We run a group of orthotics clinics and need a leg brace for people whose thigh muscles no longer hold the knee. It's a knee-ankle-foot orthosis with an automatic knee: locked while the leg carries weight, free while it swings forward. The wearer should also be able to set it by hand to stay free or stay locked. We expect 100 a year, each made to one person's measure. We own and service them, so worn lock parts must be changeable in the clinic with hand tools. Reckon on 3,000 strides a day, a check every six months, sweat and rain. A wearer may be away from a socket for a week.

Start with a right leg, which we have scanned: knee axis 500 mm off the floor, ankle axis 80 mm. The wearer weighs 80 kg and takes 1.5 s a stride. The locked knee must hold 83 Nm, and the ankle 60 Nm at the point where the shank stops rolling forward over the foot. That point must be adjustable over at least 8 degrees, to suit the shoe. The toes must be able to drop 10 degrees, and the knee must bend 100 for sitting.

Keep it under 2 kg and below 930 mm off the floor. At the knee, nothing may stand more than 30 mm beyond the leg's widest point, or trousers won't go over it. It's worn in a normal shoe, so allow at most 7 mm under the foot, along its middle. Our fitting jigs take side bars 16 mm wide, with the knee axis 16 mm behind the bar line. Some wearers will move to an electronic knee later: leave its controller a seat of 36 x 77 mm on the front of the shank, with two M3 screws 64 mm apart and a pocket of 29 x 54 x 6 mm, and a way past the ankle for its 3 mm lead sleeve.

## Design

**What the leg asks of the brace**

The wearer's weight goes down through the leg. The brace only has to stop the knee folding, with 83 Nm, and stop the shank rolling too far over the foot, with 60 Nm. Six months at 3,000 strides a day is about 550,000 lockings, so fatigue matters more than a single overload. The lock parts will wear, and have to come out easily.

**One bar, on the outer side**

Bars on both sides would balance the load. They could each be half as thick, but they need a second knee and ankle joint, about 0.35 kg. That takes an estimated 1.7 kg past the 2 kg limit, and two locks would have to catch on the same tooth. I use one bar outside and accept that it is twisted as well as bent.

The bar is 16 mm wide, as the jigs ask, and 5 mm thick. Where its edges are bevelled to fit the joints, its section modulus is about 185 mm³, so 83 Nm gives 83,000 / 185 = 450 MPa before the twist. Aluminium would not last at that. I choose 42CrMo4, hardened and zinc plated; its life under bending and twist together has still to be worked out. The thigh bar ends in a rolled band behind the thigh, 250 mm above the knee, where it pushes with 83 / 0.25 = 330 N. The shank's bar joins knee and ankle in one piece and carries a band across the shin.

**How the knee knows that the foot is down**

Sensors and an actuator need charging, and a week without a socket rules them out. A pressure plate under the heel is simple, but sole and insole already take about 5 of the 7 mm there. The remaining 2 mm barely covers the 1.9 mm of stroke that the lock needs, and leaves no room for the plate itself.

The ankle gives the same signal for no height. At heel strike the foot tips down. A nub on the stirrup, 17 mm behind the ankle axis, lifts a ball and pin, and the pin pushes a 0.8 mm wire up the shank. The wire lifts a pawl into a toothed ring at the knee. As the shank rolls forward to the ankle's stop, set at 8 degrees, the pin sinks 2.35 mm below its upright position. The wire is cut 0.2 mm long, so it draws back 2.15 mm, enough for the pawl to drop once the teeth are unloaded.

**Teeth against 83 Nm**

A friction lock would hold at any angle. With two steel faces at 20 mm mean radius and a friction of 0.15, it needs 83 / (2 x 0.15 x 0.02) = 13.8 kN of clamping, and the wire gives a few newtons. Teeth need no clamping, and they let the knee straighten while locked.

The teeth meet at about 16 mm radius and carry 83 / 0.016 = 5.2 kN, shared by five. The pawl's pivot lies 16 mm below the knee axis, so the load runs along the pawl into its pivot. Teeth 12 degrees apart leave room for round roots. The price is coarse steps, and 3 degrees of play with the knee straight. Ring, pawl and both halves of the joint are 420 stainless, hardened.

A lever on the cover has three positions. In one, a cam lifts a thin tongue on the pawl, which presses it home yet gives way as the teeth ratchet. In another, a claw holds the pawl down, and a light spring inside the ankle's pin takes up the wire's stroke.

**Keeping the foot up in the swing**

In the swing, the knee stays free only while the foot is held within about 2 degrees of its forward stop. The foot spring has a rate of 15 N/mm and is compressed 8.15 mm there: 122 N, or 2.1 Nm at 17 mm. I estimate that toe-off at 1.5 s a stride asks 1.8 Nm. The spring is shot-peened for the stroke it works over.

The stop is an M5 set screw over a crowned shoulder of the stirrup. Its lever is shortest at the 0 degree setting, where the shoulder bears 12.6 mm ahead of the axis, so the screw takes up to 60 / 0.0126 = 4.8 kN. The stirrup is 3 mm steel, runs down the outer wall of the foot shell and turns in under the ball. None of it lies under the heel.

**Shells for one leg only**

No two legs are alike, so a mould would be used once. The three shells are sintered in PA12 powder from the scan and painted. Walls are 1.5 mm at the thigh and 1.6 mm at the shank, thicker over the steel and at the straps. The nylon only spreads the load. The bars are bonded into grooves that open to the inside, with 0.2 mm for epoxy. Felt liners of 2 mm cover them, and a leather insole covers the stirrup.

**Joint pieces and bought parts**

At 100 a year, dies for forging or casting don't pay. The joint halves are milled from plate, hardened, and their bores ground. The covers are 7075 aluminium, milled or laser-cut and anodised. The teeth are wire-eroded: a cutter for the R0.5 gullets would be 1 mm across and have to reach 5.9 mm deep. Bushings are turned. Screws, balls, inserts, the retaining washer and the polyurethane cord for damper and thread locks are bought.

**The wire's path**

The wire runs in a 4 mm sheath from a hollow screw on top of the spring duct, bows along the outside of the shell behind the bar, enters it and ends in a nylon conduit under the knee cover. One turn of the hollow screw moves the sheath 0.75 mm, which shifts the locking point by 2.5 degrees of the ankle. The wire is cut after the stop is set for the shoe.

**Building and servicing**

Knee and ankle are built on the bench, the ankle with the foot shell already on its stirrup. The bars are bonded into their shells. The joints then slide onto the bar ends, and two M4 screws hold each end from the leg side, through slots in the far wall. The liners are left unglued over those screws, so a joint can move to a new shell. To change ring and pawl, take off the small cover on the leg side with its M3 screw, undo the M5 and M4 screws in the knee cover, lift the cover and the upper half away, and take them out.

**Check against the brief**

- 83 Nm at the knee: to be tested. I estimate up to 1,100 MPa at the ring's end teeth, below yield but above what the steel bears endlessly. Ring and pawl must be thickened until it lies below that too, at the moment of stairs, which has to be worked out; 6 mm is left for this beyond the knee.
- 60 Nm at the ankle: to be tested.
- Six months at 3,000 strides a day: missed by estimate, in the shank shell. The strengthened brace is to be tested on a fatigue rig before anyone wears it. Ring and pawl are treated as wearing parts.
- Locked while the leg carries weight: missed in part. The lock holds from the moment the foot tips down until the shank nears its forward stop, where the knee comes free. A catch must keep the pawl in until the knee is pressed straight on its damper; it has to be worked out, and sitting down may then take the lever. The model that follows has neither this catch nor the stronger lock, foot spring and shank shell asked for here, and no brace may go out without all four.
- Free swing at 1.5 s a stride: to be tested, with about 0.3 Nm in hand at the 8 degree setting and 0.1 at 10. The test must also show that the catch lets go before each toe-off, or the leg swings stiff and can trip the wearer.
- Free and locked by hand: met, by the lever.
- Knee bend: met, 115 degrees for the 100 asked. Toe drop: met, 12 for 10. Forward stop: met, adjustable from 0 to 10, where a range of 8 was asked.
- Mass: to be checked again. I estimate about 1.7 kg as drawn, over my own budget of 1.5, and the catch and the stronger parts will add to it.
- Height: met, 843 mm against 930. Beyond the knee's widest point: met, about 24 mm of the 30 to the top of the lever. Under the foot: met, 5.7 mm of the 7 at the ball.
- Bars and knee axis to the jigs: met, 16 mm wide and 16 mm behind the bar line. Axes to the scan: met, 500 and 80 mm off the floor. Controller seat and lead sleeve: met, 36 x 77 mm with M3 screws 64 mm apart, a pocket of 29 x 54 x 6 mm and a 3 mm sleeve past the ankle, with a blank plate over the seat.
- A week without a socket: met, since nothing is powered.
- Lock parts changed with hand tools: met, three screws free the ring and pawl.
- Sweat and rain: to be tested. The coil springs are not stainless and rely on grease.

Weak spots remain. On its forward stop the ankle leaves the knee free, as in rising from a chair, so the wearer must choose Locked for that. Under full load the locked brace gives an estimated 9 degrees on top of the play. Whether your wearers can manage both is a question to you, still open; if not, the lock must also engage on the forward stop when the leg carries weight, yet stay free there in the swing, and the bars must be stiffer. Stairs may ask more than 83 Nm. By my estimate the shank shell exceeds its fatigue limit at the mouth of a joint seat, so its wall must be thickened there until it no longer does. A much brisker walk can outrun the foot spring, and a new stop setting needs a new wire. Outrun, the spring lets the knee lock in mid-swing and can trip the wearer, so it must be made stronger for a hurried walk, which may take a wider duct.

design.py (build123d, millimetres) builds the pieces and their assembly, and ends with product, the parts list, where each made piece names the folder of its shop programs. Its other words: bodies: what moves as one, the first standing still; joins: how the copies of a body hold; joints: a tree, each at 0 in the pose drawn; after: joints that move first; holds_by: the pair that keeps a setting, or hand, or load; stops: copies that meet at the end of a range; followers: pushed along until they touch; springs: their two ends; cables: drawn only; order: each copy with the way it comes from, and how far; show: about six seconds of the product at work; stands: false if it is held, hung or bolted down; in_place: wound, tied or threaded where it sits; limbs: a latch, tab or flap that bends as part of its piece; yearly: how many are made in a year; spec: the ratings, loads, sizes and flows of such a product. Part 1 of 3:

FILE: design.py
"""Knee-ankle-foot orthosis for a right leg, with an automatic ratchet knee and a sprung ankle (16 mm system).

When the foot tips down at heel strike, the stirrup pushes a wire up the shank, and the wire lifts a pawl into the knee's toothed ring.
The pawl stays in over the flat foot, and drops as the shank rolls on to the dorsiflexion stop, where the foot spring keeps the foot through the swing.
Shells, liners and straps are drawn where they are worn: x forward, y toward the other leg, z up.
The pieces of a joint are drawn round its axis: x forward, y up, z outward from the joint's back face.
"""

import functools
import math
from bisect import bisect

from build123d import *


# ---- Axes
SYSTEM = 16  # width of the bar seats, and how far the knee axis lies behind the bar line
KNEE_AT = (-SYSTEM, -57, 500)
ANKLE_AT = (0, -40, 80)
KNEE_STOP, KNEE_FLEXION = 5, 115
ANKLE_LEAN, PLANTAR, DORSAL = 5, 12, 10  # the stop screw sets the dorsiflexion stop anywhere from 0 to DORSAL
DORSAL_SET = 8  # the stop as fitted: the knee is released here, in terminal stance

# ---- Bar seats and anchors
SEAT_WIDE, SEAT_LONG, SEAT_FLOOR, SEAT_TOP = 21, 24, 5.4, 10.4  # depths
SEAT_HOLES, THIGH_HOLES, DRIVER_D = (6, 17), (9.5, 19), 8  # the screws go in from the liner side, and a driver reaches them through a slot in the inner wall
# A bar pries on a wall near the seat's mouth. So the walls have round roots, which the anchor's bevelled edges clear, and a bell mouth; at the knee the rear one has a buttress
SEAT_ROOT, RELIEF_R, RELIEF_AT, MOUTH_AT, MOUTH_FLARE, MOUTH_R = 2, 2.6, 0.3, 22, 6, 30
BUTTRESS, BUTTRESS_TOP = 2.5, 9
THIGH_BUTTRESS, SHANK_BUTTRESS = (-1, 14), (1, 10)  # on which side of its seat it stands, and where along the seat it begins
ANCHOR_THICK, ANCHOR_PLAY, ANCHOR_BEND_R = 5, 0.05, 10
BEVEL_RUN_OUT, TIP_LEAD, TIP_SLOPE = 30, 1, 30
# Each anchor runs on as an upright, with a rolled band where the leg pushes: behind the thigh, and across the shin. The shank's joins knee and ankle.
THIGH_ROOT, THIGH_SPLAY, SHANK_ROOT, ANKLE_ROOT = 100, 6.3, 30, 32  # how far an upright runs straight from its seat, and the thigh's bend away from the leg
# In the flat, from the seat: the front and the rear edge of the shank's upright, as (across, along, radius)
SHANK_FRONT, SHANK_REAR = [(0, 131, 100), (5, 186, 100), (3.5, 266, 100)], [(17, 72, 60), (21, 131, 100), (22, 186, 100), (18.5, 266, 100)]
# A band: where it starts in the flat and which way it points; its widths as (depth below the upright, width); its run as (straight, inner radius, angle)
THIGH_BAND = ((-22, 244), 184, [(0, 16), (70, 9), (130, 7)], [(4, 68, 90), (19, 68, 14), (1, 0, 0)])
SHIN_BAND = ((-10, 84), 180, [(0, 23), (55, 12), (70, 6), (105, 5)], [(1, 12, 54), (22.5, 50, 36), (12, 50, 17), (1, 0, 0)])
THIGH_GUSSET, SHIN_GUSSET = 12, 5
GROOVE_SLANT, GROOVE_DEEP, GROOVE_WAY = 35, 22, 20.5  # an anchor goes the last of its way on a slant, so that upright and band enter their grooves together
THIGH_SEAT = Rot(0, 0, KNEE_STOP) * Pos(SYSTEM, 7.5)
SHANK_SEAT = Pos(SYSTEM, -30.5) * Rot(0, 0, 180)
ANKLE_SEAT = Pos(0, 30.5)
GLUE = 0.2  # gap round what is bonded into a shell; epoxy fills the grooves up to the liner
PLAY, PRESS, SHIM_PLAY = 0.04, 0.04, 0.2  # of running and pressed fits, on the shaft; of washers
BUSH_OVER = 0.03  # a bushing is reamed over size by as much as it closes in its seat
LEAD_IN, NUT_LEAD = 0.3, 0.2
HEADS = {3: (5.6, 1.65), 4: (7.5, 2.2), 5: (9.2, 2.5)}  # DIN 965 countersunk screws: across and high
CLEARANCE, SINK = {3: 3.4, 4: 4.5, 5: 5.5}, {3: 6.4, 4: 8.5, 5: 10.2}

# ---- Knee: levels outward from the back face
PLATE, BLOCK, FIELD, FACE = 4.3, 10.6, 13.1, 15.6
RING_AT, RING_THICK, EYE_THICK = 4.5, 5.9, 3.3
RING_WEB = RING_THICK - EYE_THICK
EYE_AT = RING_AT + RING_WEB
SHIM, SIDE_PLAY = 0.5, 0.03  # the sliding washers are picked from 0.4 to 0.6 thick, so that no more play is left
FLANGE, AXLE_NUT_END, PAWL_NUT_END = 1.5, 12.4, 12.8
# ---- Knee: outlines as (x, y, corner radius)
AXLE_D, AXLE_FLANGE, AXLE_FLATS = 10, 13, 11
PIVOT, PIVOT_D, PIVOT_FLANGE, PIVOT_FLATS = (21, -16), 6, 9, 7
BUSH_D, KNEE_SHIM_D = 11, 19
# The upper part's eye lies in the ring's outer side, round its hub. There its offset from the key balances the twist of the leg, which pushes inboard of the joint
EYE_R, EYE_ROOM, RING_HUB, RIM_TO = 11.5, 25, 14, 306
EYE_WEB, EYE_FRONT_R, EYE_KEY_R = [(6, -9), (12, -9, 8), (16.2, -6.9), (16.2, 1), (1, 17)], 5, 2
EYE_RELIEF, EYE_RELIEF_D = [(0.2, 11.9), (2.3, 8.8)], 5  # the extension stop bends the eye; its step has a round root there, set back from the ring
PAD_R = 18.3  # the thigh seat's floor clears the lower part's plate
FRONT, BACK = 28.5, -16.4
# The knee rests on a hard polyurethane plug, which takes about 0.25 J and 10 N m before the steel shoulders meet; its bore leaves it room to bulge
DAMPER_X, DAMPER_LEVEL, DAMPER_D, DAMPER_LONG, DAMPER_PROUD = 24.3, 6.4, 6, 8, 1
DAMPER_ROOM, DAMPER_SEAT, DAMPER_GRIP = 6.7, 2, 0.15
STOP_SLOPE = DAMPER_PROUD / DAMPER_X
OVERRUN = math.degrees(math.atan(STOP_SLOPE))
SHANK_STEM = [(5.5, -54.5, 1.5), (26.5, -54.5, 1.5), (26.5, -24.5, 4), (FRONT, -20.5, 4), (FRONT, -FRONT * STOP_SLOPE, 0.5)]
LOWER_PLATE = [*SHANK_STEM, (-BACK, BACK * STOP_SLOPE, 3.2), (-BACK, -BACK, 13), (BACK, -BACK, 16), (BACK, -6, 10), (-6.5, -18, 15), (2, -22.5, 6), (5.5, -27, 4)]
STOP_FACE = [(19.9, -19.9 * STOP_SLOPE, 1.7), (16.9, -9.6, 0.8)]
PAWL_BASE, PAWL_HUB, PAWL_THICK, PAWL_LIFT = -26.4, 5.8, 5.9, 5.3
LEDGE = PAWL_BASE - 0.3  # the pawl's belly hangs free
LOWER_BLOCK = [*SHANK_STEM, *STOP_FACE, (27.2, -9.6, 6.2), (27.2, -18.3, 6), (20.2, LEDGE, 2), (5.5, LEDGE, 1)]  # its ledge follows the pawl's sloping belly
REST_TO, REST_RAMP, REST_TOP = 8.5, 2.5, 7.2  # the dropped pawl rests with its web on a nub, far from its pivot and clear of its tongue
KEY_PLAY, RECESS_R, RIM_END_R = 0.03, 1, 2.6
UPPER_NOSE = [(15.2, 0, 1.6), (15.2, -7, 0.8), (17.3, -7, 0.8), (19.7, 0, 1.6), (FRONT, 0, 0.5), (FRONT, 4, 4)]
TOOTH_TIP, TEETH, TOOTH_PITCH, FIRST_TOOTH, PAWL_TIP, PAWL_TEETH = 16.4, 15, 12, 294, 15.5, 5
KEY_LEAN, KEY_LONG = 20, 5.5  # the face that drives the ring in flexion leans back, and bears on web and rim alike
KEY = [(0, TOOTH_TIP), (KEY_LONG * math.sin(math.radians(KEY_LEAN)), TOOTH_TIP - KEY_LONG * math.cos(math.radians(KEY_LEAN)), 4), (7.3, 5.9, 6), (9.5, 0, 3.2)]  # the wavy cut-out that keys the ring
TOOTH_ROOT, ROOT_R, FIRST_ROOT_R, PAWL_GULLET, GULLET_R = 14.1, 0.65, 1.25, 17.35, 0.5  # the radius at which a flank and the next back would meet, and the rounding there
# Degrees. The front teeth stand undercut to the pawl's swing, so that load holds it in; it enters up to 1.1 degrees off the damper
TOOTH_LEAN, TOOTH_LAND, PAWL_LAND, BACKLASH = 0.45, 2.1, 0.9, 3
RING_LOBE = [(10.6, -9.6, 12), (13.6, -5.4, 6), (14.2, 0, 0.8)]
# The tongue is a tapered leaf beside the pawl's web. Only the lock cam bends it: 0.4 at rest, and 2.4 as the teeth ratchet past in Locked. The wire pushes on the web
TONGUE, TONGUE_END, TONGUE_LONG, TONGUE_TIP, TONGUE_SLOPE, TONGUE_SWING = 0.45, 0.3, 21, (-5.5, -23.2), 8, 7.5
WEB, WEB_ABOVE, TONGUE_FROM = 3, 0.7, 3.3  # the web's thickness, how far its edge lies above the tongue's underside, and the level at which the tongue begins
SLIT, SLIT_OPEN, BELLY_SLOPE = 1.6, 3.2, 50
PAWL_BACK = [(-5.7, -19.2, 1.5), (-7.4, -21.4, 2), (-9.4, -22.5, 0.4), (-9.4, -23.4, 0.4), (-6.9, -23.4)]  # its rear face and the hook
PAWL_TOP = [(PIVOT[0] + PAWL_HUB, PIVOT[1] + PAWL_HUB, PAWL_HUB), (18.5, PIVOT[1] + PAWL_HUB, 6)]
COVER_TOP, COVER_CHIN, COVER_BOTTOM, COVER_EDGE = 19.7, -24.7, -36.3, 2
COVER_INNER = SHANK_STEM[0][0] - SIDE_PLAY  # the housing bears on the lower part's stem, so the cover carries the outer end of the pawl's nut
KNEE_COVER = [(FRONT, COVER_TOP, 17.5), (BACK, COVER_TOP, 15), (BACK, COVER_BOTTOM, 9.5), (COVER_INNER, COVER_BOTTOM, 2.2), (COVER_INNER, COVER_CHIN, 2), (FRONT, COVER_CHIN, 9)]
HOUSING = [*KNEE_COVER[2:4], (COVER_INNER, -27), (2, -27), (2, -34.9, 1.7), (-15, -34.9, 8), (-15, -21.6, 1.7), (-10, -18.7, 2.5), (-10, -14.9, 2)]
SMALL_COVER = [KNEE_COVER[2], (5.3, COVER_BOTTOM, 2.2), (5.3, -27.2, 2), (1.9, -22.6, 5.9), (-6.6, -18.1, 15), (-12.9, -10.5, 1), (BACK, -10.5, 1)]
SMALL_THICK, SMALL_SCREW, SMALL_TAP, SMALL_DRILL = 3, (-12.8, -16.6), 5.8, 6.7
FIELD_R, FIELD_SLOPE = 18, 2
# ---- Mode lever
LEVER_AT, LEVER_ANGLE, TO_LOCK, TO_FREE = (-6, -26.5), 32, 70, -72
LEVER_BOSS, LEVER_ARM, LEVER_TIP, LEVER_UNDER, LEVER_THICK = 6.7, 14.5, 2.2, 13.4, 5
SHAFT_D, SQUARE, SQUARE_R, CAM_THICK, SWITCH_THICK = 5, 3.5, 0.5, 1.2, 1.5
SWITCH_AT = BLOCK - SIDE_PLAY - SWITCH_THICK
CAM_AT = SWITCH_AT - CAM_THICK
CLIP_GROOVE, CLIP_D, CLIP_THICK, CLIP_HEAD = 2.3, 6, 0.6, 3.4  # DIN 6799 2.3
LEVER_BUSH_D, LEVER_WASHER = 6.5, (10, 5, 1)
DETENT_R, DETENT_BALL, DETENT_BORE, DETENT_DEEP, DIMPLE = 7.5, 2, 2.1, 4.3, 1.5
DOT, INDEX_R, TICK_R = 1, 4.8, 8
HUB_R, LOBE_R, PAST_CENTRE, OVERTRAVEL = 3.1, 1.2, 4, 0.4  # in Locked the lobe stands past centre and bends the tongue, which presses the pawl home
CLAW_RAMP = [(7.85, 131), (6.4, 147), (5.25, 164)]  # radius, and angle from the lever's arm: the flared mouth that draws a lifted pawl down. In Free the hook lies past it, under the round wall
CLAW_BACK, CLAW_ROOT = [(8.35, 131), (7.8, 180), (7.3, 232)], 174
PEG_R, PEG_ANGLE, PEG_D, PEG_LONG, PEG_HIGH, PEG_SLOT, SLOT_DEEP, PEG_PRESS = 5.4, 210, 2, 4, 1, 2.2, 1.3, 0.03
# ---- Control wire
WIRE_X, WIRE_LEVEL, WIRE_D, WIRE_HOLE, SHEATH_D = -1.2, 6.5, 0.8, 1.25, 4
CONDUIT_D, CONDUIT_TOP, CONDUIT_LONG, CONDUIT_SOCKET = 6, -34.5, 34, 27
CONDUIT_NECK, NECK_LONG = 4, 2  # the conduit turns with the sheath, caught between its seat in the shell and the knee cover
WIRE_END, CRIMP_DEEP = 20, 4
WIRE_SPARE = 0.2  # the wire is cut so much longer than holds the pawl home with the shank upright; the surplus spring takes it up

# ---- Ankle
STIRRUP_AT, STIRRUP_THICK, STIRRUP_HEAD, STIRRUP_BORE = 4.5, 3, 11, 14
STIRRUP_MID = STIRRUP_AT + STIRRUP_THICK / 2
HEAD_ROOT = 0.6  # the stop's load pulls on the head's rear root; its rounding just clears the duct's mouth
STIRRUP_BEND = Pos(120, -69.5) * Rot(0, 0, -2.5)  # the front end of its bend, which slopes with the sole
STIRRUP_BEND_R, STIRRUP_BEND_LONG = 6, 50
ARM_UNDER, ARM_OVER = [(-4, -19, 20), (7, -35, 25), (48, -53, 100)], [(103, -59, 30), (87, -44.5, 80), (63, -27, 80), (19.5, -6, 4)]
SOLE_BLADE = [(-STIRRUP_BEND_LONG, 4, 8), (-24, 24, 30), (-5, 56, 5), (9, 56, 5), (9, 24, 20), (0, 4, 12)]  # along the bend, in from it, and corner radius
ANKLE_PLATE = STIRRUP_AT - SIDE_PLAY - SHIM
ANKLE_BLOCK = STIRRUP_AT + STIRRUP_THICK + SIDE_PLAY + SHIM
ANKLE_FACE, ANKLE_SHIM_D, ANKLE_SCREW, ANKLE_EDGE, SPIGOT_D = 13.5, 22, (0, 18), 1.5, 9
ANKLE_AXLE, ANKLE_FLANGE, ANKLE_FLATS, ANKLE_NUT_END = 12, 15, 13, SEAT_TOP
BUSH_PROUD = 0.4  # the stirrup's bushing reaches into both washers; it slides only under the springs' 220 N, and stands still under the stop's load
DUCT_X, DUCT_WIDE, DUCT_TOP, DUCT_BORE, DUCT_END = -17, 11, 54, 8.25, -1.5
DUCT_AT = STIRRUP_MID - DUCT_WIDE / 2
DUCT_BACK, DUCT_FRONT = DUCT_X - DUCT_WIDE / 2, DUCT_X + DUCT_WIDE / 2
ANKLE_COVER = [(DUCT_BACK, DUCT_TOP, 1.6), (DUCT_BACK, -13, 10), (13, -13, 12), (17.5, 6, 20), (19, 23.4, 1.6), (DUCT_FRONT, 25.8, 3.2), (DUCT_FRONT, DUCT_TOP, 1.6)]
LUG_BACK, LUG_FRONT, LUG_BOTTOM, LUG_TOP, ANKLE_SHOULDER, ANKLE_ROOF = 8.8, 17.3, 8, 23, 27.5, 12
LUG_ROOM = SEAT_TOP + 0.1
STOP_X, STOP_LEVEL, STOP_AT, STOP_LONG, STOP_PITCH, STOP_TIP = 13.5, STIRRUP_MID, 3, 16, 0.8, 3.8
CROWN_R, CROWN_X, CROWN_FROM, CROWN_TO = 16, 12.6, 74, 100  # the stirrup's shoulder is crowned, so the screw's flat tip bears on a line at every setting
PELLET_AT, PELLET_D, PELLET_LONG, PELLET_BITE = 14, 2, 2.3, 0.3  # a pellet is squeezed into the threads of stop screw and adapter
KEY_R, KEY_HIGH, KEY_SWING, SPANNER_ROOM = 2, 22, (-25, 40), 14  # room in the shell for the stop screw's key and the adapter's spanner
BALL_D, NUB_X, NUB_TOP, NUB_WIDE, TRACK_R = 7, -17.5, 0.5, 3.6, 4  # the ball runs in a hollow track along the nub
NUB_NOTCH = [(NUB_X - 2.2, -3), (NUB_X + 2.2, -3), (NUB_X + 2.2, 3, 1.6), (NUB_X - 2.2, 3, 1.6)]  # lets the cover pass over the nub
BALL_AT = NUB_TOP + BALL_D / 2
PIN_TRAVEL = [(BALL_AT - DUCT_X * math.sin(a)) / math.cos(a) - BALL_AT for a in map(math.radians, (-DORSAL, PLANTAR))]
STOP_BACKED, STOP_TRAVEL = (CROWN_X * math.sin(a) + (CROWN_R - STOP_AT) * (1 - math.cos(a)) for a in map(math.radians, (DORSAL_SET, DORSAL)))
PIN_SEAT, PIN_HEAD, PIN_LONG, PIN_STEM, PIN_BORE, PIN_DEEP, PIN_EYE = 5.5, 2, 27, 4.6, 3, 23.5, 1.8
PIN_AT = BALL_AT + BALL_D / math.sqrt(2) - PIN_SEAT / 2
NIPPLE_HEAD, NIPPLE_HIGH, NIPPLE_SHANK, NIPPLE_LONG = 2.8, 3, 1.6, 10
NIPPLE_AT = PIN_AT + PIN_DEEP - NIPPLE_HIGH - WIRE_SPARE
ADAPTER_D, ADAPTER_PITCH, ADAPTER_IN, ADAPTER_OUT, ADAPTER_HEAD, ADAPTER_FLATS, ADAPTER_SOCKET = 9, 0.75, 6, 8, 6.7, 6, 7
DUCT_TAP, ADAPTER_PELLET = 8, 3
ADAPTER_ROOM = DUCT_TOP + ADAPTER_OUT + ADAPTER_IN + 5

# ---- Springs: wire, outside diameter, active coils, free length, fitted length
SURPLUS_AT = BALL_AT + 3.36  # where the end coil sits on the ball
DETENT_AT = FIELD - DIMPLE / 2 + DETENT_BALL / math.sqrt(2)
DETENT_SPRING_AT = DETENT_AT + 0.8
FOOT_SPRING = (1.6, 8, 17, 50.3, DUCT_TOP - ADAPTER_IN - PIN_AT - PIN_HEAD)  # shot-peened; holds foot and shoe up on the dorsiflexion stop as the leg swings forward, so that the knee stays free
SURPLUS_SPRING = (0.4, 2.8, 26, 27, NIPPLE_AT - SURPLUS_AT)  # 5.5 to 10 N against 1.6 N of friction in the sheath; takes the stroke that the pawl cannot
DETENT_SPRING = (0.35, 1.9, 4, 3.8, LEVER_UNDER + DETENT_DEEP - DETENT_SPRING_AT)  # 7 to 10 N: about 5 N at the lever's tip

THIGH_WALL, SHANK_WALL, LINER, INSOLE = 1.5, 1.6, 2, 1
FULLNESS = 2.3  # of the leg's sections; 2 is an ellipse
# z, x at the back, x at the front, half width
THIGH = [(465, -50, 62, 52), (510, -58, 64, 54), (545, -65, 63, 55), (587, -75, 61, 58), (640, -91, 56, 64), (675, -101, 51, 69),
         (711, -108, 45, 73), (746, -115, 42, 77), (781, -120, 33, 80), (820, -125, 21, 83), (865, -129, 5, 85)]
SHANK = [(50, -44, 44, 34), (110, -46, 43, 35), (160, -51, 43, 38), (220, -60, 45, 46), (275, -77, 46, 52), (305, -83, 43, 54),
         (340, -84, 44, 56), (400, -76, 43, 57), (425, -68, 44, 56), (446, -60, 52, 54), (510, -50, 53, 53)]
# the ridge over the anchors: z, x at its back, x at its front, distance from the leg's middle
THIGH_RIDGE = [(465, -7, 11, 69.4), (535, -12, 7, 69.4), (556, -12.5, 3, 69.2), (600, -16.5, -2, 69.3), (620, -18, -3, 70.6), (700, -25, -10, 79.4), (752, -30, -17, 85.6), (785, -30, -24, 83),
               (810, -31, -26, 74), (865, -35, -29, 60)]
SHANK_RIDGE = [(50, -6, 9, 52.3), (135, -11, 4, 52.3), (155, -14, 1.5, 52.8), (205, -18, -4, 55.8), (285, -21, -5, 60.4), (340, -20, 0, 63.6), (372, -18, 6, 65.6), (392, -26, 8, 68.4),
               (425, -21, 7, 69), (446, -17, 9, 69.4), (510, -9, 11, 69.4)]
# Extra wall: rows of (z, thickness), and rows of (angle, share). The angle runs round the leg from the front (0) over the outer side (90) and the back (180)
THIGH_WALLS = [
    ([(540, 0), (556, 1.6), (568, 0.5), (580, 2), (592, 0)], [(60, 0), (100, 1), (185, 1), (230, 0)]),  # the stiffening band above the knee
    ([(740, 0), (752, 4.5), (796, 4.5), (808, 0)], [(0, 0.1), (5, 0), (322, 0), (333, 1), (352, 1), (360, 0.1)]),  # round the end of the strap
    ([(716, 0), (736, 7.2), (754, 7.2), (784, 0)], [(78, 0), (95, 1), (150, 1), (180, 0.87), (208, 0.87), (226, 0)]),  # over the steel band
    ([(700, 0), (730, 0.8), (795, 0.8), (840, 0.2)], [(38, 0), (62, 1), (76, 1), (92, 0)]),  # the front flap tapers from its root, where it bends as the brace is put on
    ([(710, 0), (722, 1.6), (768, 1.6), (780, 0)], [(205, 0), (226, 1), (262, 1), (280, 0)]),  # under the strap's post
]
SHANK_WALLS = [
    ([(326, 0), (336, 1.4), (400, 1.4), (440, 0)], [(0, 1), (90, 1), (110, 0), (235, 0), (250, 1), (360, 1)]),  # the stiffening band across the shin, which carries the calf strap's post
    ([(351, 0), (376, 11.8), (399, 11.8), (424, 0)], [(0, 0.37), (15, 0.41), (30, 0.46), (45, 0.68), (59, 1), (70, 0.72), (88, 0), (302, 0), (322, 0.3), (340, 0.37), (360, 0.37)]),  # over the steel band
    ([(318, 0), (329, 4.8), (371, 4.8), (383, 0)], [(95, 0), (108, 1), (150, 1), (170, 0)]),  # round the end of the calf strap
    ([(148, 0), (160, 6.8), (190, 4.4), (205, 0)], [(90, 0), (110, 1), (150, 1), (170, 0)]),  # round the end of the ankle strap
    ([(125, 0), (158, 1.2), (192, 1.2), (225, 0.4), (326, 0.4), (336, 0)], [(220, 0), (240, 1), (310, 1), (340, 0)]),  # the inner tongue, with the ankle strap's post
]
# x and z of the foot shell's keel, height of the section, sole; half width, fullness, flare and wall of the outer side; half width and fullness of the inner side
# The heel fits a shoe
# Behind the ball the sole's outer edge is squarer and lower, round the stirrup's bend
FOOT = [(-54, 52, 60, 2.2, 27, 2.2, 0.1, 2, 30, 2.2), (-48, 28, 72, 2.2, 29, 2.5, 0.16, 2, 32, 2.5), (-41, 10, 82, 2.8, 30, 3, 0.25, 2.2, 33, 3), (-26, 0, 86, 4, 30, 4.2, 0.36, 2.4, 34, 4.2),
        (-5, 1, 86, 3.6, 31, 5.5, 0.44, 2.6, 34, 5.5), (20, 3, 84, 2.8, 34, 5.5, 0.54, 3, 35, 5.5), (45, 4, 76, 3, 43, 7, 0.5, 3.5, 37, 5.5), (68, 2.2, 58, 4.7, 51, 10, 0.2, 4.5, 41, 5.5),
        (97, 1, 42, 4.7, 52, 9.5, 0.15, 4.5, 47, 5.5), (126, -0.2, 28, 4.7, 53, 8, 0.15, 4.5, 56, 5.5), (170, 8, 24, 2.4, 60, 4.6, 0.15, 3, 64, 4.6), (195, 18, 22, 2.2, 60, 4.6, 0.15, 3, 65, 4.6),
        (232, 35, 22, 2.2, 60, 4.6, 0.15, 3, 65, 4.6)]
FOOT_WALL, FOOT_SIDE, STIRRUP_WALL, SIDE_END = 2, 49.3, 5.1, 128  # along the stirrup the outer side stands upright, this far from the leg's middle, as far as the ball
HEEL_PIVOT, FOOT_FLARE = (30, 150), 0.1  # the heel's sections fan out from this point; the inner side's flare


class Pinked(list):
    """A run of a rim that is cut with pinking shears."""


PINK_PITCH, PINK_DEEP = 4.5, 1.4
FLAP_END = 34  # the thigh's front flap wraps past the middle as far as this
THIGH_OUTER = [[(-134, 748)], [(-116, 778), (-111, 793), (-104, 811), (-91, 825), (-72, 833), (-50, 837), (-27, 836), (-5, 831), (13, 823), (40, 799)],
               [(62, 728), (47, 711), (34, 697), (21, 682), (15, 660), (18, 623), (24, 582), (27, 548), (25, 524), (15, 501)], [(-10, 501)],
               [(-20, 520), (-25, 524), (-33, 532), (-42, 539), (-48, 541)], [(-90, 545)]]
THIGH_INNER = [[(-134, 748)], [(-110, 788), (-96, 790), (-70, 782), (-40, 780), (-16, 777), (0, 760), (18, 728), (32, 700), (34, 680), (27, 648), (25, 620), (29, 593),
                (39, 565), (43, 538), (40, 511), (34, 496), (25, 489), (0, 497), (-20, 516), (-34, 531), (-48, 541)], [(-90, 545)]]
WINDOW = [[(-116, 680), (-105, 702), (-98, 713), (-86, 723), (-71, 726), (-58, 716), (-51, 697), (-43, 656), (-37, 618), (-41, 600), (-57, 590), (-73, 587), (-95, 586)]]
THIGH_OUTER_LINER = [[(-135, 752)], Pinked([(-117, 792), (-107, 815), (-93, 830), (-74, 839), (-50, 843), (-27, 841), (-5, 835)]), [(34, 812)], [(60, 716)],
                     [(38, 693), (26, 678), (21, 659), (24, 624), (29, 582), (34, 549), (30, 523), (19, 504)], [(4, 515), (-14, 520), (-30, 520), (-38, 526), (-46, 533), (-55, 536)], [(-90, 538)]]
THIGH_INNER_LINER = [[(-135, 752)], [(-117, 792), (-98, 796), (-70, 788), (-40, 786), (-13, 782), (5, 763), (23, 731), (40, 706)],
                     Pinked([(42, 686), (37, 666), (32, 645), (31, 621), (35, 593), (45, 565), (48, 538), (45, 509), (38, 492), (28, 484), (-2, 491), (-24, 511), (-37, 520), (-54, 526)]), [(-74, 546)]]
SHANK_BRIDGE = [[(40, 304)], [(60, 308)], [(66, 448)], [(42, 471)]]
SHANK_OUTER = [*SHANK_BRIDGE, [(13, 497)], [(-13, 470)], [(-13, 446), (-27, 445), (-38, 436), (-50, 412), (-57, 378), (-60, 335), (-56, 296), (-48, 262), (-41, 226), (-35, 184), (-28, 139), (-22, 105)],
               [(9, 105)], [(15, 118), (14, 143), (9, 185), (6, 228), (8, 262), (16, 286), (31, 301), (40, 304)]]
SHANK_INNER = [*SHANK_BRIDGE, [(42, 471), (25, 465), (2, 452), (-18, 438), (-32, 410), (-38, 370), (-38, 330), (-33, 285), (-26, 240), (-21, 190), (-18, 135), (-15, 104), (2, 92),
                (18, 102), (21, 130), (17, 180), (13, 220), (14, 255), (22, 285), (33, 300), (40, 304)]]
SHANK_OUTER_LINER = [[(60, 286)], [(62, 446)], [(14, 491)], [(0, 474), (-10, 461), (-18, 455), (-30, 449)],
                     Pinked([(-30, 449), (-43, 435), (-57, 410), (-67, 376), (-72, 334), (-68, 291), (-56, 257), (-47, 227), (-42, 182), (-36, 137), (-30, 99), (-24, 62)]),
                     [(-24, 62), (-10, 54), (10, 58), (21, 75), (20, 100), (18, 144), (19, 188), (23, 228), (26, 249), (35, 263)]]
SHANK_INNER_LINER = [[(60, 286)], [(62, 446)], [(40, 466), (24, 467), (0, 457), (-22, 443)],
                     Pinked([(-22, 443), (-38, 413), (-45, 370), (-45, 330), (-40, 285), (-33, 240), (-28, 190), (-24, 135), (-21, 95), (-4, 76), (22, 75), (30, 90), (30, 111), (27, 147), (23, 182), (20, 214)]),
                     [(20, 214), (20, 232), (25, 250), (35, 263)]]
HEEL, TOE = [[(-80, -10)], [(-80, 16)], [(-42, 29)]], [[(170, 20)], [(240, 52)], [(240, -10)]]
FOOT_OUTER = [*HEEL, [(-42, 29), (-30, 36), (-18, 44), (-1, 57), (11, 68), (18, 77)], [(18, 77), (38, 67), (64, 54), (87, 37), (102, 23), (116, 14), (132, 8)], *TOE]
FOOT_INNER = [*HEEL, [(-42, 29), (-26, 37), (0, 56), (20, 70), (33, 72), (64, 59), (91, 46), (112, 30), (127, 15), (142, 10)], *TOE]
INSOLE_PROUD = 2.5
FOREFOOT = [[(-80, -70)], [(70, -70)], [(90, -56), (112, -50), (132, -50), (167, -42), (188, -32), (207, -17), (220, 8), (212, 30), (195, 40), (174, 44), (143, 46), (127, 50), (104, 64)], [(80, 70)], [(-80, 70)]]  # from above
PRINT_TILT = 45  # the shank shell lies across the printer's room

# ---- Seat and blank plate for the controller of the electronic knee
PLATE_AT = Plane((56.5, 0, 377), x_dir=(0, 1, 0), z_dir=(1, 0, -0.05))
FRONT_PLATE, FRONT_SCREWS, FRONT_POCKET = (36, 77, 7, 2.5), 32, (29, 54, 4, 6)
INSERT_D, INSERT_LONG = 4, 4

# ---- Straps of loop webbing. One end is bonded deep in the shell's edge; the other turns back round a post on the inner side and closes on its hook tape
# They pass over the liner's rim, where their first bend stands out behind the shank
STRAP_THICK, STRAP_DEEP, HOOK_TAPE = 1.5, 20, (40, 25, 3)
POST_LONG, CHEEK, CHEEK_DEEP = 12, 4, 19  # a post stands 6 off the shell, so the tail with its hook tape, 4.5 thick, pulls freely through
# place, width, how far past the first bend the tail ends, and the corners of the run from above, from the bonded end to the post
THIGH_STRAP = (Pos(0, 0, 765) * Rot(-5, -16, 0), 38, 16, [(39.6, 13), (28, 73, 20), (-35, 88.5, 30), (-66, 84.5)])
CALF_STRAP = (Pos(0, 0, 350), 38, 34, [(-41, -57.6), (-76, -46, 10), (-56, 65, 12), (-18, 65)])
ANKLE_STRAP = (Pos(0, 0, 175), 25, 20, [(-14, -44), (-45, -36.8, 6), (-33, 49.5, 8), (8, 49.5)])
CLOSURES = {"Thigh": THIGH_STRAP, "Calf": CALF_STRAP, "Ankle": ANKLE_STRAP}

# ---- Cables
SHEATH_RUN = [(-27, -47.5, 172), (-31, -51, 216), (-33, -58, 267), (-33, -62.5, 305), (-31, -64.2, 353), (-27, -64.5, 385), (-20, -64.2, 413)]
LOOP_D = 3
LOOP_RUN = [(-12, 41, 142), (-29, 42, 126), (-43, 42, 96), (-36, 39, 68), (-20, 36, 50), (-5, 34.6, 41)]  # empty sleeve for the electronic knee's foot sensor lead

KNEE = Plane(KNEE_AT, x_dir=(1, 0, 0), z_dir=(0, -1, 0)).location
UPRIGHT_ANKLE = Plane(ANKLE_AT, x_dir=(1, 0, 0), z_dir=(0, -1, 0)).location
ANKLE = UPRIGHT_ANKLE * Rot(0, 0, ANKLE_LEAN)
ALONG_Y = Rot(-90, 0, 0)  # turns a piece's z axis up the leg
DUCT = Pos(DUCT_X, 0, STIRRUP_MID) * ALONG_Y
WIRE = Pos(WIRE_X, 0, WIRE_LEVEL) * ALONG_Y
STOP = Pos(STOP_X, 0, STOP_LEVEL) * ALONG_Y
DAMPER = Pos(DAMPER_X, -DAMPER_LONG, DAMPER_LEVEL) * ALONG_Y
LEVER = Pos(*LEVER_AT) * Rot(0, 0, LEVER_ANGLE)
UP = (Align.CENTER, Align.CENTER, Align.MIN)
DOWN = (Align.CENTER, Align.CENTER, Align.MAX)
SEATS = [KNEE * THIGH_SEAT, KNEE * SHANK_SEAT, ANKLE * ANKLE_SEAT]
THIGH_TAPS = [(0, y, 0) for y in THIGH_HOLES]
SHANK_ENDS = [SEATS[1].inverse() * seat for seat in SEATS[1:]]
SHANK_TAPS = [tuple((end * Pos(0, y)).position) for end in SHANK_ENDS for y in SEAT_HOLES]


# ---------------------------------------------------------------- sketching
def polar(r, degrees, about=(0, 0)):
    return about[0] + r * math.cos(math.radians(degrees)), about[1] + r * math.sin(math.radians(degrees))


def turned(points, degrees, about=(0, 0)):
    return [(*polar(math.dist(p[:2], about), math.degrees(math.atan2(p[1] - about[1], p[0] - about[0])) + degrees, about), *p[2:]) for p in points]


def facing_up(edges):
    face = Face(Wire(edges))
    return face if face.normal_at().Z > 0 else -face


def rounded(corners):
    """A face through corners (x, y) or (x, y, radius)."""
    spots, bends = [Vector(c[:2]) for c in corners], []
    for k, (p, c) in enumerate(zip(spots, corners)):
        a, b = (spots[k - 1] - p).normalized(), (spots[(k + 1) % len(spots)] - p).normalized()
        r, half = (c[2] if len(c) > 2 else 0), math.radians(a.get_angle(b)) / 2
        bends.append((p + a * r / math.tan(half), p + (a + b).normalized() * r * (1 / math.sin(half) - 1), p + b * r / math.tan(half)) if r else (p,))
    edges = []
    for bend, onward in zip(bends, bends[1:] + bends[:1]):
        edges += [Edge.make_three_point_arc(*bend)] if len(bend) > 1 else []
        edges += [Edge.make_line(bend[-1], onward[0])] if (bend[-1] - onward[0]).length > 1e-6 else []
    return facing_up(edges)


def rim(runs):
    """A face inside a rim."""
    edges = []
    for run, onward in zip(runs, runs[1:] + runs[:1]):
        if len(run) > 1:
            curve = Edge.make_spline([Vector(p) for p in run])
            if isinstance(run, Pinked):
                count = 2 * round(curve.length / PINK_PITCH)
                teeth = [curve @ (k / count) + (curve % (k / count)).cross(Vector(0, 0, 1)) * (PINK_DEEP * (k % 2 - 0.5) * (0 < k < count)) for k in range(count + 1)]
                edges += [Edge.make_line(a, b) for a, b in zip(teeth, teeth[1:])]
            else:
                edges.append(curve)
        if run[-1] != onward[0]:
            edges.append(Edge.make_line(run[-1], onward[0]))
    return facing_up(edges)


def layer(face, low, high, mode=Mode.ADD):
    """The face as a slab between two levels, in the part that is being built."""
    return extrude(face.moved(Pos(0, 0, low)), amount=high - low, dir=(0, 0, 1), mode=mode)


def across(runs, start, end):
    """All that lies inside a rim, from one y to another."""
    return Solid.extrude(Plane.XZ.offset(-start) * rim(runs), (0, end - start, 0))


def spun(profile):
    """A turned solid from its (radius, z) corners."""
    return Solid.revolve(Plane.XZ * rounded(profile), 360, Axis.Z)


def bore(d, low, high, at=(0, 0), lead=(0, 0)):
    """What a hole takes away, with a lead-in or countersink at its low and its high end."""
    r = d / 2
    return spun([(0, low), (r + lead[0], low), *[(r, low + lead[0])] * bool(lead[0]), *[(r, high - lead[1])] * bool(lead[1]), (r + lead[1], high), (0, high)]).moved(Pos(*at))


def sunk(size, low, high, at):
    """The hole for a countersunk screw whose head lies at high."""
    return bore(CLEARANCE[size], low, high, at, (0, (SINK[size] - CLEARANCE[size]) / 2))


def dimple(d, level, at):
    return spun([(0, level - d / 2), (d / 2, level), (0, level)]).moved(Pos(*at))


def cut(*tools):
    add(list(tools), mode=Mode.SUBTRACT)


# ---------------------------------------------------------------- the leg model
def between(rows, at):
    """The row at `at`, on curves that pass through the given rows and never overshoot them."""
    k = min(max(bisect([r[0] for r in rows], at) - 1, 0), len(rows) - 2)
    step = rows[k + 1][0] - rows[k][0]
    t = (at - rows[k][0]) / step

    def slope(i, c):
        rates = [(b[c] - a[c]) / (b[0] - a[0]) for a, b in zip(rows[max(i - 1, 0):], rows[max(i - 1, 0) + 1:i + 2])]
        p, q = rates[0], rates[-1]
        return 2 * p * q / (p + q) if p * q > 0 else 0

    return [(1 + 2 * t) * (1 - t) ** 2 * rows[k][c] + t * (1 - t) ** 2 * step * slope(k, c) + t * t * (3 - 2 * t) * rows[k + 1][c] + t * t * (t - 1) * step * slope(k + 1, c)
            for c in range(1, len(rows[0]))]


def full(angle, n):
    c, s = math.cos(angle), math.sin(angle)
    r = (abs(c) ** n + abs(s) ** n) ** (-1 / n)
    return r * c, r * s


def blended(a, b, over):
    """The greater of two numbers, or with a negative blend the lesser, without a crease between them."""
    return (max if over > 0 else min)(a, b) + max(abs(over) - abs(a - b), 0) ** 2 / 4 / over


def leg_rings(rows, step, count):
    """Level sections of a leg model; the points lie closer on the outer side."""
    levels = round((rows[-1][0] - rows[0][0]) / step)
    rings = []
    for k in range(levels + 1):
        z = rows[0][0] + (rows[-1][0] - rows[0][0]) * k / levels
        back, front, half = between(rows, z)
        turns = [2 * math.pi * i / count for i in range(count)]
        spots = [full(math.pi / 2 + t + 0.55 * math.sin(t), FULLNESS) for t in turns]
        rings.append([Vector((back + front) / 2 + u * (front - back) / 2, v * half, z) for u, v in spots])
    return rings


def grown(rings, by):
    """The sections moved out by a wall thickness (a number, or a function of the place), each in its own plane."""
    out = []
    for k, ring in enumerate(rings):
        flat = (ring[len(ring) // 3] - ring[0]).cross(ring[2 * len(ring) // 3] - ring[0]).normalized()
        new = []
        for i, p in enumerate(ring):
            around = ring[(i + 1) % len(ring)] - ring[i - 1]
            onward = rings[min(k + 1, len(rings) - 1)][i] - rings[max(k - 1, 0)][i]
            way = around.cross(flat).normalized()
            new.append(p + way * ((by(p) if callable(by) else by) / max(abs(way.dot(around.cross(onward).normalized())), 0.5)))
        out.append(new)
    return out


def lofted(rings):
    with BuildPart() as body:
        loft([Face(Wire([Edge.make_spline(ring, periodic=True, parameters=list(range(len(ring) + 1)))])) for ring in rings], clean=False)
    return body.part.solid()


def within(rows, at):
    return between(rows, min(max(at, rows[0][0]), rows[-1][0]))[0]


def shell_rings(rows, ridge, thick, walls):
    """The outside of a shell: its wall, the bands and ribs on it, and the ridge blended in."""
    def wall(p):
        back, front, half = between(rows, p.Z)
        angle = math.degrees(math.atan2(-p.Y / half, (2 * p.X - back - front) / (front - back))) % 360
        return thick + sum(within(along, p.Z) * within(around, angle) for along, around in walls)

    def raised(p):
        back, front, top = between(ridge, p.Z)
        crest = top - max(back - p.X, p.X - front, 0) ** 2 / 11
        return p if p.Y > 0 else Vector(p.X, -blended(-p.Y, crest, 6), p.Z)

    return [[raised(p) for p in ring] for ring in grown(leg_rings(rows, 7, 56), wall)]


@functools.cache
def leg(part, inset=0):
    return lofted(grown(leg_rings({"thigh": THIGH, "shank": SHANK}[part], 14, 28), -inset))

def foot_rings(inside):
    run = [0]
    for a, b in zip(FOOT, FOOT[1:]):
        run.append(run[-1] + math.dist(a[:2], b[:2]))
    rings = []
    for k in range(36):
        x, z, high, sole, outer, outer_n, flare, wall, inner, inner_n = between([(s, *r) for s, r in zip(run, FOOT)], run[-1] * k / 35)
        up = Vector(math.log1p(math.exp((HEEL_PIVOT[0] - x) / 12)) * 12, 0, HEEL_PIVOT[1] - z).normalized()
        keel, top, side = Vector(x, 0, z), 14, FOOT_SIDE + blended(x - SIDE_END, 0, 10) / 2
        if inside:
            keel, outer, inner, high, top, side = keel + up * sole, outer + flare * sole - wall, inner - FOOT_WALL, high - sole, top - FOOT_WALL, side - STIRRUP_WALL
        ring = []
        for i in range(56):
            u, v = full(math.pi / 2 + 2 * math.pi * i / 56 + 0.3 * math.sin(2 * math.pi * i / 56), 2.5 if not 11 < i < 45 else outer_n if i < 28 else inner_n)
            wide = outer + flare * high * (1 + min(v, 0))
            y = u * inner * (1 + FOOT_FLARE * min(v, 0)) if u > 0 else u * blended(wide, side, -5) if v > 0 else -blended(-u * wide, side, -5)
            ring.append(keel + Vector(0, y, 0) + up * (high + v * (top if v > 0 else high)))
        rings.append(ring)
    return rings


@functools.cache
def last(inset=0):
    """The inside of the foot shell."""
    return lofted(grown(foot_rings(True), -inset))


def below_foot_rim(lift=0):
    return across(FOOT_OUTER, 0, -90).fuse(across(FOOT_INNER, 0, 90)).moved(Pos(0, 0, lift))


def foot_plan():
    return Solid.extrude(rim(FOREFOOT).moved(Pos(0, 0, -20)), (0, 0, 140))


# ---------------------------------------------------------------- shells, liners and straps
def facets(bends, thick, radius):
    """The flat stretches of a bent strip as (from, to, place), from its bends along y as (where, angle)."""
    stretches, start, place = [], -500, Location()
    for at, angle in bends:
        centre, long = thick + radius if angle > 0 else -radius, allowance(angle, thick, radius)
        stretches.append((start, at, place))
        start, place = at + long, place * Pos(0, at, centre) * Rot(angle, 0, 0) * Pos(0, -at - long, -centre)
    return [*stretches, (start, 500, place)]


def allowance(angle, thick, radius):
    return math.radians(abs(angle)) * (radius + 0.43 * thick)


def stretch(flat, start, end):
    return (flat & Face.make_rect(400, end - start).moved(Pos(0, (start + end) / 2))).faces()[0]


def thigh_frame():
    """The thigh anchor's flat as far as the band's root, its bends, and its band."""
    half, (at, way, widths, _) = (SYSTEM - ANCHOR_PLAY) / 2, THIGH_BAND
    root = Pos(*at) * Rot(0, 0, way)
    top, under = (spot(root, 0, side * widths[0][1] / 2)[:2] for side in (-1, 1))
    slope = math.tan(math.radians(way))
    corners = [(-half, 0, 1), (half, 0, 1), (half, top[1] + (half - top[0]) * slope, 2 * THIGH_GUSSET), top, under, (-half, under[1] - (half + under[0]) * slope, THIGH_GUSSET)]
    return rounded(corners), [(THIGH_ROOT, THIGH_SPLAY)], THIGH_BAND


def shank_frame():
    """The same for the shank. Two equal bends step it in from the knee's seat to the ankle's."""
    half, ((x, y), _, widths, _), ankle = (SYSTEM - ANCHOR_PLAY) / 2, SHIN_BAND, SEATS[1].inverse() * SEATS[2]
    centres = ANCHOR_THICK + 2 * ANCHOR_BEND_R
    along, step = ankle.position.Y - SHANK_ROOT - ANKLE_ROOT, ankle.position.Z + centres
    long = math.sqrt(along ** 2 + step ** 2 - centres ** 2)
    angle = math.degrees(math.atan2(centres, long) - math.atan2(step, along))
    bends = [(SHANK_ROOT, -angle), (SHANK_ROOT + allowance(angle, ANCHOR_THICK, ANCHOR_BEND_R) + long, angle)]
    end = facets(bends, ANCHOR_THICK, ANCHOR_BEND_R)[-1][2].inverse() * ankle
    foot = [(*spot(end, side * half, up)[:2], r) for side, up, r in ((-1, ANKLE_ROOT + 12, 100), (-1, 0, 1), (1, 0, 1), (1, ANKLE_ROOT + 12, 100))]
    top, under = y - widths[0][1] / 2, y + widths[0][1] / 2
    band = [(x + SHIN_GUSSET + 1, under, SHIN_GUSSET), (x, under), (x, top), (x + SHIN_GUSSET + 1, top, SHIN_GUSSET)]
    return rounded([(-half, SHANK_ROOT + 6, 60), (-half, 0, 1), (half, 0, 1), (half, SHANK_ROOT + 6, 40), *SHANK_REAR, *foot, *SHANK_FRONT[::-1], *band]), bends, SHIN_BAND


def band_place(flat, bends, band):
    """Where a band starts: x runs along it, y across it, and z away from the leg."""
    return facets(bends, ANCHOR_THICK, ANCHOR_BEND_R)[1][2] * Pos(*band[0]) * Rot(0, 0, band[1])


def band_run(band):
    """The corners of a band's inner face."""
    run, heading, before = [(0, 0)], 0, 0
    for straight, r, angle in band[3]:
        setback = r * math.tan(math.radians(angle / 2))
        run.append((*polar(before + straight + setback, heading, run[-1][:2]), *[r] * bool(r)))
        heading, before = heading - angle, setback
    return run


def band_body(plan, widths, spare=0):
    """A band's shape from above, cut to its tapering width."""
    edge = [(wide / 2 + spare, -depth) for depth, wide in [(-10, widths[0][1]), *widths]]
    with BuildPart() as body:
        extrude(Plane.XZ * rounded(plan), amount=20, both=True)
        extrude(Plane.YZ * rounded([*edge, *((-y, z) for y, z in edge[::-1])]), amount=150, both=True, mode=Mode.INTERSECT)
    return body.part


def way_out(frame):
    """The way that an anchor leaves its groove, in its own coordinates."""
    return Vector(way_of(band_place(*frame) * Rot(0, 180 + GROOVE_SLANT, 0)))


def anchor_groove(seat, frame):
    """Room for an upright and its band, open to the liner."""
    flat, bends, band = frame
    edge = Face(flat.outer_wire().offset_2d(GLUE)) + Face.make_rect(SYSTEM - ANCHOR_PLAY + 2 * GLUE, 6)
    floor = beside(band_run(band), ANCHOR_THICK + GLUE)
    tip = Vector(floor[-1]) + (Vector(floor[-1]) - Vector(floor[-2][:2])).normalized() * GLUE
    run_out = polar(GROOVE_WAY + 1, -90 - GROOVE_SLANT, tuple(tip))
    plan = [(-6, floor[0][1]), *floor[1:-1], tuple(tip)[:2], run_out, polar(15, 206, run_out), (-6, -40)]
    with BuildPart() as groove:
        for start, end, place in facets(bends, ANCHOR_THICK, ANCHOR_BEND_R):
            face = stretch(edge, start - 1, end + 1).moved(place * Pos(0, 0, ANCHOR_THICK + GLUE))
            extrude(face, amount=GROOVE_DEEP, dir=-Vector(way_of(place)))
            extrude(face, amount=GROOVE_DEEP / math.cos(math.radians(GROOVE_SLANT)), dir=way_out(frame))
        add(band_body(plan, [*band[2][:2], band[2][-1]], 1.2).moved(band_place(*frame)))  # it tapers evenly to the tip, so the band slides in
    return groove.part.moved(seat * Pos(0, 0, SEAT_FLOOR))


def seat_room(seat, side=0):
    """Room for a bar seat and its buttress, which slide on along the anchor. It is open to the liner, which is left unglued over the screws."""
    with BuildPart() as room:
        for x, top in ((0, SEAT_TOP), (side * BUTTRESS, BUTTRESS_TOP)):
            with Locations((x, SEAT_LONG + GLUE, top + GLUE)):
                Box(SEAT_WIDE + 2 * GLUE, SEAT_LONG + 12, top + 8, align=(Align.CENTER, Align.MAX, Align.MAX))
    return room.part.moved(seat)


def driver_slot(seat, holes):
    with BuildPart() as slot:
        with BuildSketch(Plane.XY.offset(-20)):
            with Locations((0, sum(holes) / 2)):
                SlotCenterToCenter(holes[1] - holes[0], DRIVER_D, rotation=90)
        extrude(amount=-120)
    return slot.part.moved(seat)


def knee_room(low=-25, flexion=0, gap=0.6):
    """The knee cover's outline, from a level outward, as the thigh finds it at an angle of flexion."""
    return Solid.extrude(Face(rounded(KNEE_COVER).outer_wire().offset_2d(gap)).moved(Pos(0, 0, low)), (0, 0, 50)).moved(KNEE * Rot(0, 0, -flexion))


def key_room():
    """The notch over the stop screw, in which the short arm of a hexagon key stands and its long arm swings."""
    apex = polar(-KEY_R / math.sin(math.radians(KEY_SWING[1] - KEY_SWING[0]) / 2), sum(KEY_SWING) / 2)
    fan = rounded([(*apex, KEY_R), *(polar(25, a, apex) for a in KEY_SWING)])
    return Solid.extrude(fan.moved(Pos(0, 0, LUG_TOP - 2)), (0, 0, KEY_HIGH + 2)).moved(ANKLE * STOP)


def beside(run, by):
    """A run of corners (x, y) or (x, y, radius), moved to its left."""
    spots, moved = [Vector(c[:2]) for c in run], []
    for k, (p, c) in enumerate(zip(spots, run)):
        legs = [(b - a).normalized() for a, b in zip(spots[max(k - 1, 0):], spots[max(k - 1, 0) + 1:k + 2])]
        a, b = legs[0], legs[-1]
        q = p + Vector(0, 0, 1).cross(a + b) * (by / (1 + a.dot(b)))
        moved.append((q.X, q.Y, *(r - math.copysign(1, a.cross(b).Z) * by for r in c[2:])))
    return moved


def on_leg(run, k, along, out=0):
    """A place on a strap's leg k: x runs toward the post, y across the strap, and z away from the wearer."""
    a, b = Vector(run[k][:2]), Vector(run[k + 1][:2])
    way = (b - a).normalized()
    return Plane((a if along >= 0 else b) + way * along, x_dir=way, z_dir=way.cross(Vector(0, 0, outward(run) * -1))).offset(out).location


def outward(run):
    """1 if the outside lies to the run's left, else -1."""
    a, b, c = (Vector(p[:2]) for p in run[:3])
    return -math.copysign(1, (b - a).cross(c - b).Z)


def strap_run(spare, run):
    """A strap's middle line: out to the post, round it, and back along itself."""
    gap = HOOK_TAPE[2] + STRAP_THICK
    back = beside(run, gap * outward(run))
    return [*run[:-1], (*run[-1], gap / 2), (*back[-1], gap / 2), *back[-2:1:-1], spot(on_leg(run, 1, spare, gap), 0, 0)[:2]]


def hook_place(place, wide, spare, run):
    return place * on_leg(run, 1, spare, STRAP_THICK / 2)


def strap_pocket(place, wide, spare, run):
    with BuildPart() as pocket:
        with Locations(on_leg(run, 0, 0) * Pos(-GLUE, 0)):
            Box(STRAP_DEEP + 10, wide + 2 * GLUE, STRAP_THICK + 2 * GLUE, align=(Align.MIN, Align.CENTER, Align.CENTER))
    return pocket.part.moved(place)


def strap_post(place, wide, spare, run):
    """The flat post that a strap turns round, between two cheeks."""
    thick = HOOK_TAPE[2]
    with BuildPart() as post:
        with BuildSketch(Plane.XZ):
            SlotOverall(POST_LONG, thick)
        extrude(amount=wide / 2 + 1, both=True)
        with BuildSketch(Plane.XZ.offset(wide / 2 + 0.5), Plane.XZ.offset(-wide / 2 - 0.5 - CHEEK)):
            half = POST_LONG / 2 + 1
            add(rounded([(-half, thick, 3), (-half - 3, -CHEEK_DEEP), (half + 3, -CHEEK_DEEP), (half, thick, 3)]))
        extrude(amount=CHEEK)
    return post.part.moved(place * on_leg(run, len(run) - 2, -(STRAP_THICK + POST_LONG) / 2, (STRAP_THICK + thick) / 2))


def loop_socket(end):
    """The lug that takes one end of the sleeve behind the ankle, and its hole."""
    tip, way = Vector(LOOP_RUN[end]), (Vector(LOOP_RUN[1 if end == 0 else -2]) - Vector(LOOP_RUN[end])).normalized()
    return Solid.make_cylinder(4, 9, Plane(tip - way * 3, z_dir=way)), Solid.make_cylinder(LOOP_D / 2 + 0.2, 14, Plane(tip - way * 0.5, z_dir=way))


def spot(place, *at):
    return tuple((place * Pos(*at)).position)


def way_of(place):
    return tuple(Plane(place).z_dir)


def make_thigh_shell():
    with BuildPart() as shell:
        add(lofted(shell_rings(THIGH, THIGH_RIDGE, THIGH_WALL, THIGH_WALLS)))
        add(across(THIGH_OUTER, FLAP_END, -120).fuse(across(THIGH_INNER, FLAP_END, 120)), mode=Mode.INTERSECT)
        add(strap_post(*THIGH_STRAP))
        cut(leg("thigh"))
        cut(strap_pocket(*THIGH_STRAP))
        cut(across(WINDOW, -120, 120), knee_room(flexion=-OVERRUN))
        cut(knee_room(-0.5, KNEE_FLEXION + 2))
        cut(seat_room(SEATS[0], THIGH_BUTTRESS[0]), driver_slot(SEATS[0], THIGH_HOLES))
        cut(anchor_groove(SEATS[0], thigh_frame()))
    return shell.part


def make_shank_shell():
    wide, high, corner, _ = FRONT_PLATE
    conduit_end = spot(KNEE * WIRE, 0, 0, CONDUIT_TOP - CONDUIT_LONG)
    with BuildPart() as shell:
        add(lofted(shell_rings(SHANK, SHANK_RIDGE, SHANK_WALL, SHANK_WALLS)))
        add(across(SHANK_OUTER, 0, -120).fuse(across(SHANK_INNER, 0, 120)), mode=Mode.INTERSECT)
        for depth, flare in ((-18, 8), (0, 0.5)):  # the seat on the front
            with BuildSketch(PLATE_AT.offset(depth)):
                RectangleRounded(wide + 2 * flare, high + 2 * flare, corner + flare)
        loft(ruled=True)
        add([strap_post(*CALF_STRAP), strap_post(*ANKLE_STRAP), loop_socket(0)[0]])
        cut(leg("shank"))
        cut(strap_pocket(*CALF_STRAP), strap_pocket(*ANKLE_STRAP))
        with BuildSketch(PLATE_AT):
            RectangleRounded(*FRONT_POCKET[:3])
        extrude(amount=-FRONT_POCKET[3], mode=Mode.SUBTRACT)
        cut(*(bore(INSERT_D, -INSERT_LONG - 2, 1, (0, y)).moved(PLATE_AT.location) for y in (-FRONT_SCREWS, FRONT_SCREWS)), loop_socket(0)[1])
        cut(knee_room())
        cut(seat_room(SEATS[1], SHANK_BUTTRESS[0]), seat_room(SEATS[2]), *(driver_slot(seat, SEAT_HOLES) for seat in SEATS[1:]))
        cut(anchor_groove(SEATS[1], shank_frame()))
        with Locations(KNEE * Pos(FRONT + GLUE, COVER_CHIN - 1, -GLUE)):  # room for the lower part's shoulder and plate
            Box(40, 30, BLOCK + 2 * GLUE, align=(Align.MAX, Align.MIN, Align.MIN), mode=Mode.SUBTRACT)
        with Locations(ANKLE * Pos(-SEAT_WIDE / 2 + 0.3, ADAPTER_ROOM, -15)):  # room for the spring duct, and for its adapter to come out
            Box(25, 60, 35, align=(Align.MAX, Align.MAX, Align.MIN), mode=Mode.SUBTRACT)
        with Locations(ANKLE * Pos(-8, ANKLE_SHOULDER, -0.5)):
            Box(8, 8, 20, align=(Align.MAX, Align.MAX, Align.MIN), mode=Mode.SUBTRACT)
        cut(key_room(), bore(SPANNER_ROOM, DUCT_TOP + 2, ADAPTER_ROOM).moved(ANKLE * DUCT))
        cut(bore(CONDUIT_D + 2 * GLUE, CONDUIT_TOP - CONDUIT_LONG, CONDUIT_TOP).moved(KNEE * WIRE))
        with BuildLine() as passage:
            Spline(Vector(conduit_end) + Vector(0, 0, 1), *SHEATH_RUN[:-4:-1], tangents=((0, 0, -1), Vector(SHEATH_RUN[-4]) - Vector(SHEATH_RUN[-2])))
        with BuildSketch(Plane(passage.line @ 0, z_dir=(0, 0, -1))):
            Circle(SHEATH_D / 2 + 0.4)
        sweep(path=passage.line, mode=Mode.SUBTRACT)
    with BuildPart() as laid:
        add(shell.part, rotation=(0, PRINT_TILT, 0))
    return laid.part


def make_foot_shell():
    with BuildPart() as shell:
        add(lofted(foot_rings(False)))
        add(below_foot_rim(), mode=Mode.INTERSECT)
        add(foot_plan(), mode=Mode.INTERSECT)
        add(loop_socket(-1)[0])
        cut(last())
        cut(loop_socket(-1)[1], stirrup_pocket())
    return shell.part


def make_insole():
    with BuildPart() as insole:
        add(last())
        add(below_foot_rim(INSOLE_PROUD), mode=Mode.INTERSECT)
        add(foot_plan(), mode=Mode.INTERSECT)
        cut(last(INSOLE))
    return insole.part


def liner(part, runs, side):
    """One panel of padding; the panels meet at the leg's middle. Faced foam, here felt"""
    with BuildPart() as panel:
        add(leg(part))
        cut(leg(part, LINER))
        add(across(runs, 0, 120 * side), mode=Mode.INTERSECT)
    return panel.part


def make_outer_thigh_liner():
    return liner("thigh", THIGH_OUTER_LINER, -1)


def make_inner_thigh_liner():
    return liner("thigh", THIGH_INNER_LINER, 1)


def make_outer_shank_liner():
    return liner("shank", SHANK_OUTER_LINER, -1)


def make_inner_shank_liner():
    return liner("shank", SHANK_INNER_LINER, 1)


def strap(wide, spare, run):
    middle = strap_run(spare, run)
    with BuildPart() as band:
        layer(rounded([*beside(middle, STRAP_THICK / 2), *beside(middle, -STRAP_THICK / 2)[::-1]]), -wide / 2, wide / 2)
    return band.part


def make_hook_tape():
    with BuildPart() as tape:
        with BuildSketch():
            RectangleRounded(*HOOK_TAPE[:2], 3, align=(Align.MIN, Align.CENTER))
        extrude(amount=HOOK_TAPE[2])
    return tape.part


def make_thigh_strap():
    return strap(*THIGH_STRAP[1:])


def make_calf_strap():
    return strap(*CALF_STRAP[1:])


def make_ankle_strap():
    return strap(*ANKLE_STRAP[1:])


def make_front_plate():
    with BuildPart() as plate:
        with BuildSketch():
            RectangleRounded(*FRONT_PLATE[:3])
        extrude(amount=FRONT_PLATE[3])
        chamfer(plate.edges().group_by(Axis.Z)[-1], 0.5)
        cut(*(sunk(3, 0, FRONT_PLATE[3], (0, y)) for y in (-FRONT_SCREWS, FRONT_SCREWS)))
    return plate.part


# ---------------------------------------------------------------- pieces that both joints have
def seat_corners(place, start, corner=1.5):
    """The four corners of a bar seat's outside, from `start` to its open end."""
    half = SEAT_WIDE / 2
    return [(*spot(place, x, y)[:2], r) for x, y, r in ((half, start, 4), (half, SEAT_LONG, corner), (-half, SEAT_LONG, corner), (-half, start, 2))]


def buttress(place, side, start):
    wall, out = SEAT_WIDE / 2, SEAT_WIDE / 2 + BUTTRESS
    corners = [(SYSTEM / 2, start - 1.5), (wall, start - 1.5), (wall, start, 3.2), (out, start + BUTTRESS, 2), (out, SEAT_LONG, 1.5), (SYSTEM / 2, SEAT_LONG)]
    return rounded([(side * x, y, *r) for x, y, *r in corners]).moved(place)


def channel_outline():
    """A bar seat's channel with its corner reliefs, run on past the bell mouth."""
    half, past = SYSTEM / 2, 8
    wall = [(half, RELIEF_AT - RELIEF_R, RELIEF_R), (half, MOUTH_AT, MOUTH_R), polar(past, 90 - MOUTH_FLARE, (half, MOUTH_AT))]
    side = [(half - 2 * RELIEF_R, RELIEF_AT + 1), (half - 2 * RELIEF_R, RELIEF_AT - RELIEF_R, RELIEF_R), *wall]
    return rounded([*side, *((-x, *rest) for x, *rest in side[::-1])])


def bar_seat(place, holes):
    """What a 16 mm bar seat takes away: the channel, square at the end that the bar butts on, and two holes for M4 screws, countersunk from the back."""
    with BuildPart() as seat:
        layer(channel_outline(), SEAT_FLOOR, SEAT_TOP + 1)
        fillet([e for e in seat.edges().group_by(Axis.Z)[0] if abs(e.center().X) > 1], SEAT_ROOT)
        with Locations((0, 0, SEAT_FLOOR)):
            Box(SYSTEM - 2 * RELIEF_R, 2 * RELIEF_R, ANCHOR_THICK + 1, align=(Align.CENTER, Align.MIN, Align.MIN))
        add([bore(CLEARANCE[4], 0, SEAT_TOP, (0, y), ((SINK[4] - CLEARANCE[4]) / 2, 0)) for y in holes])
    return seat.part.moved(place)
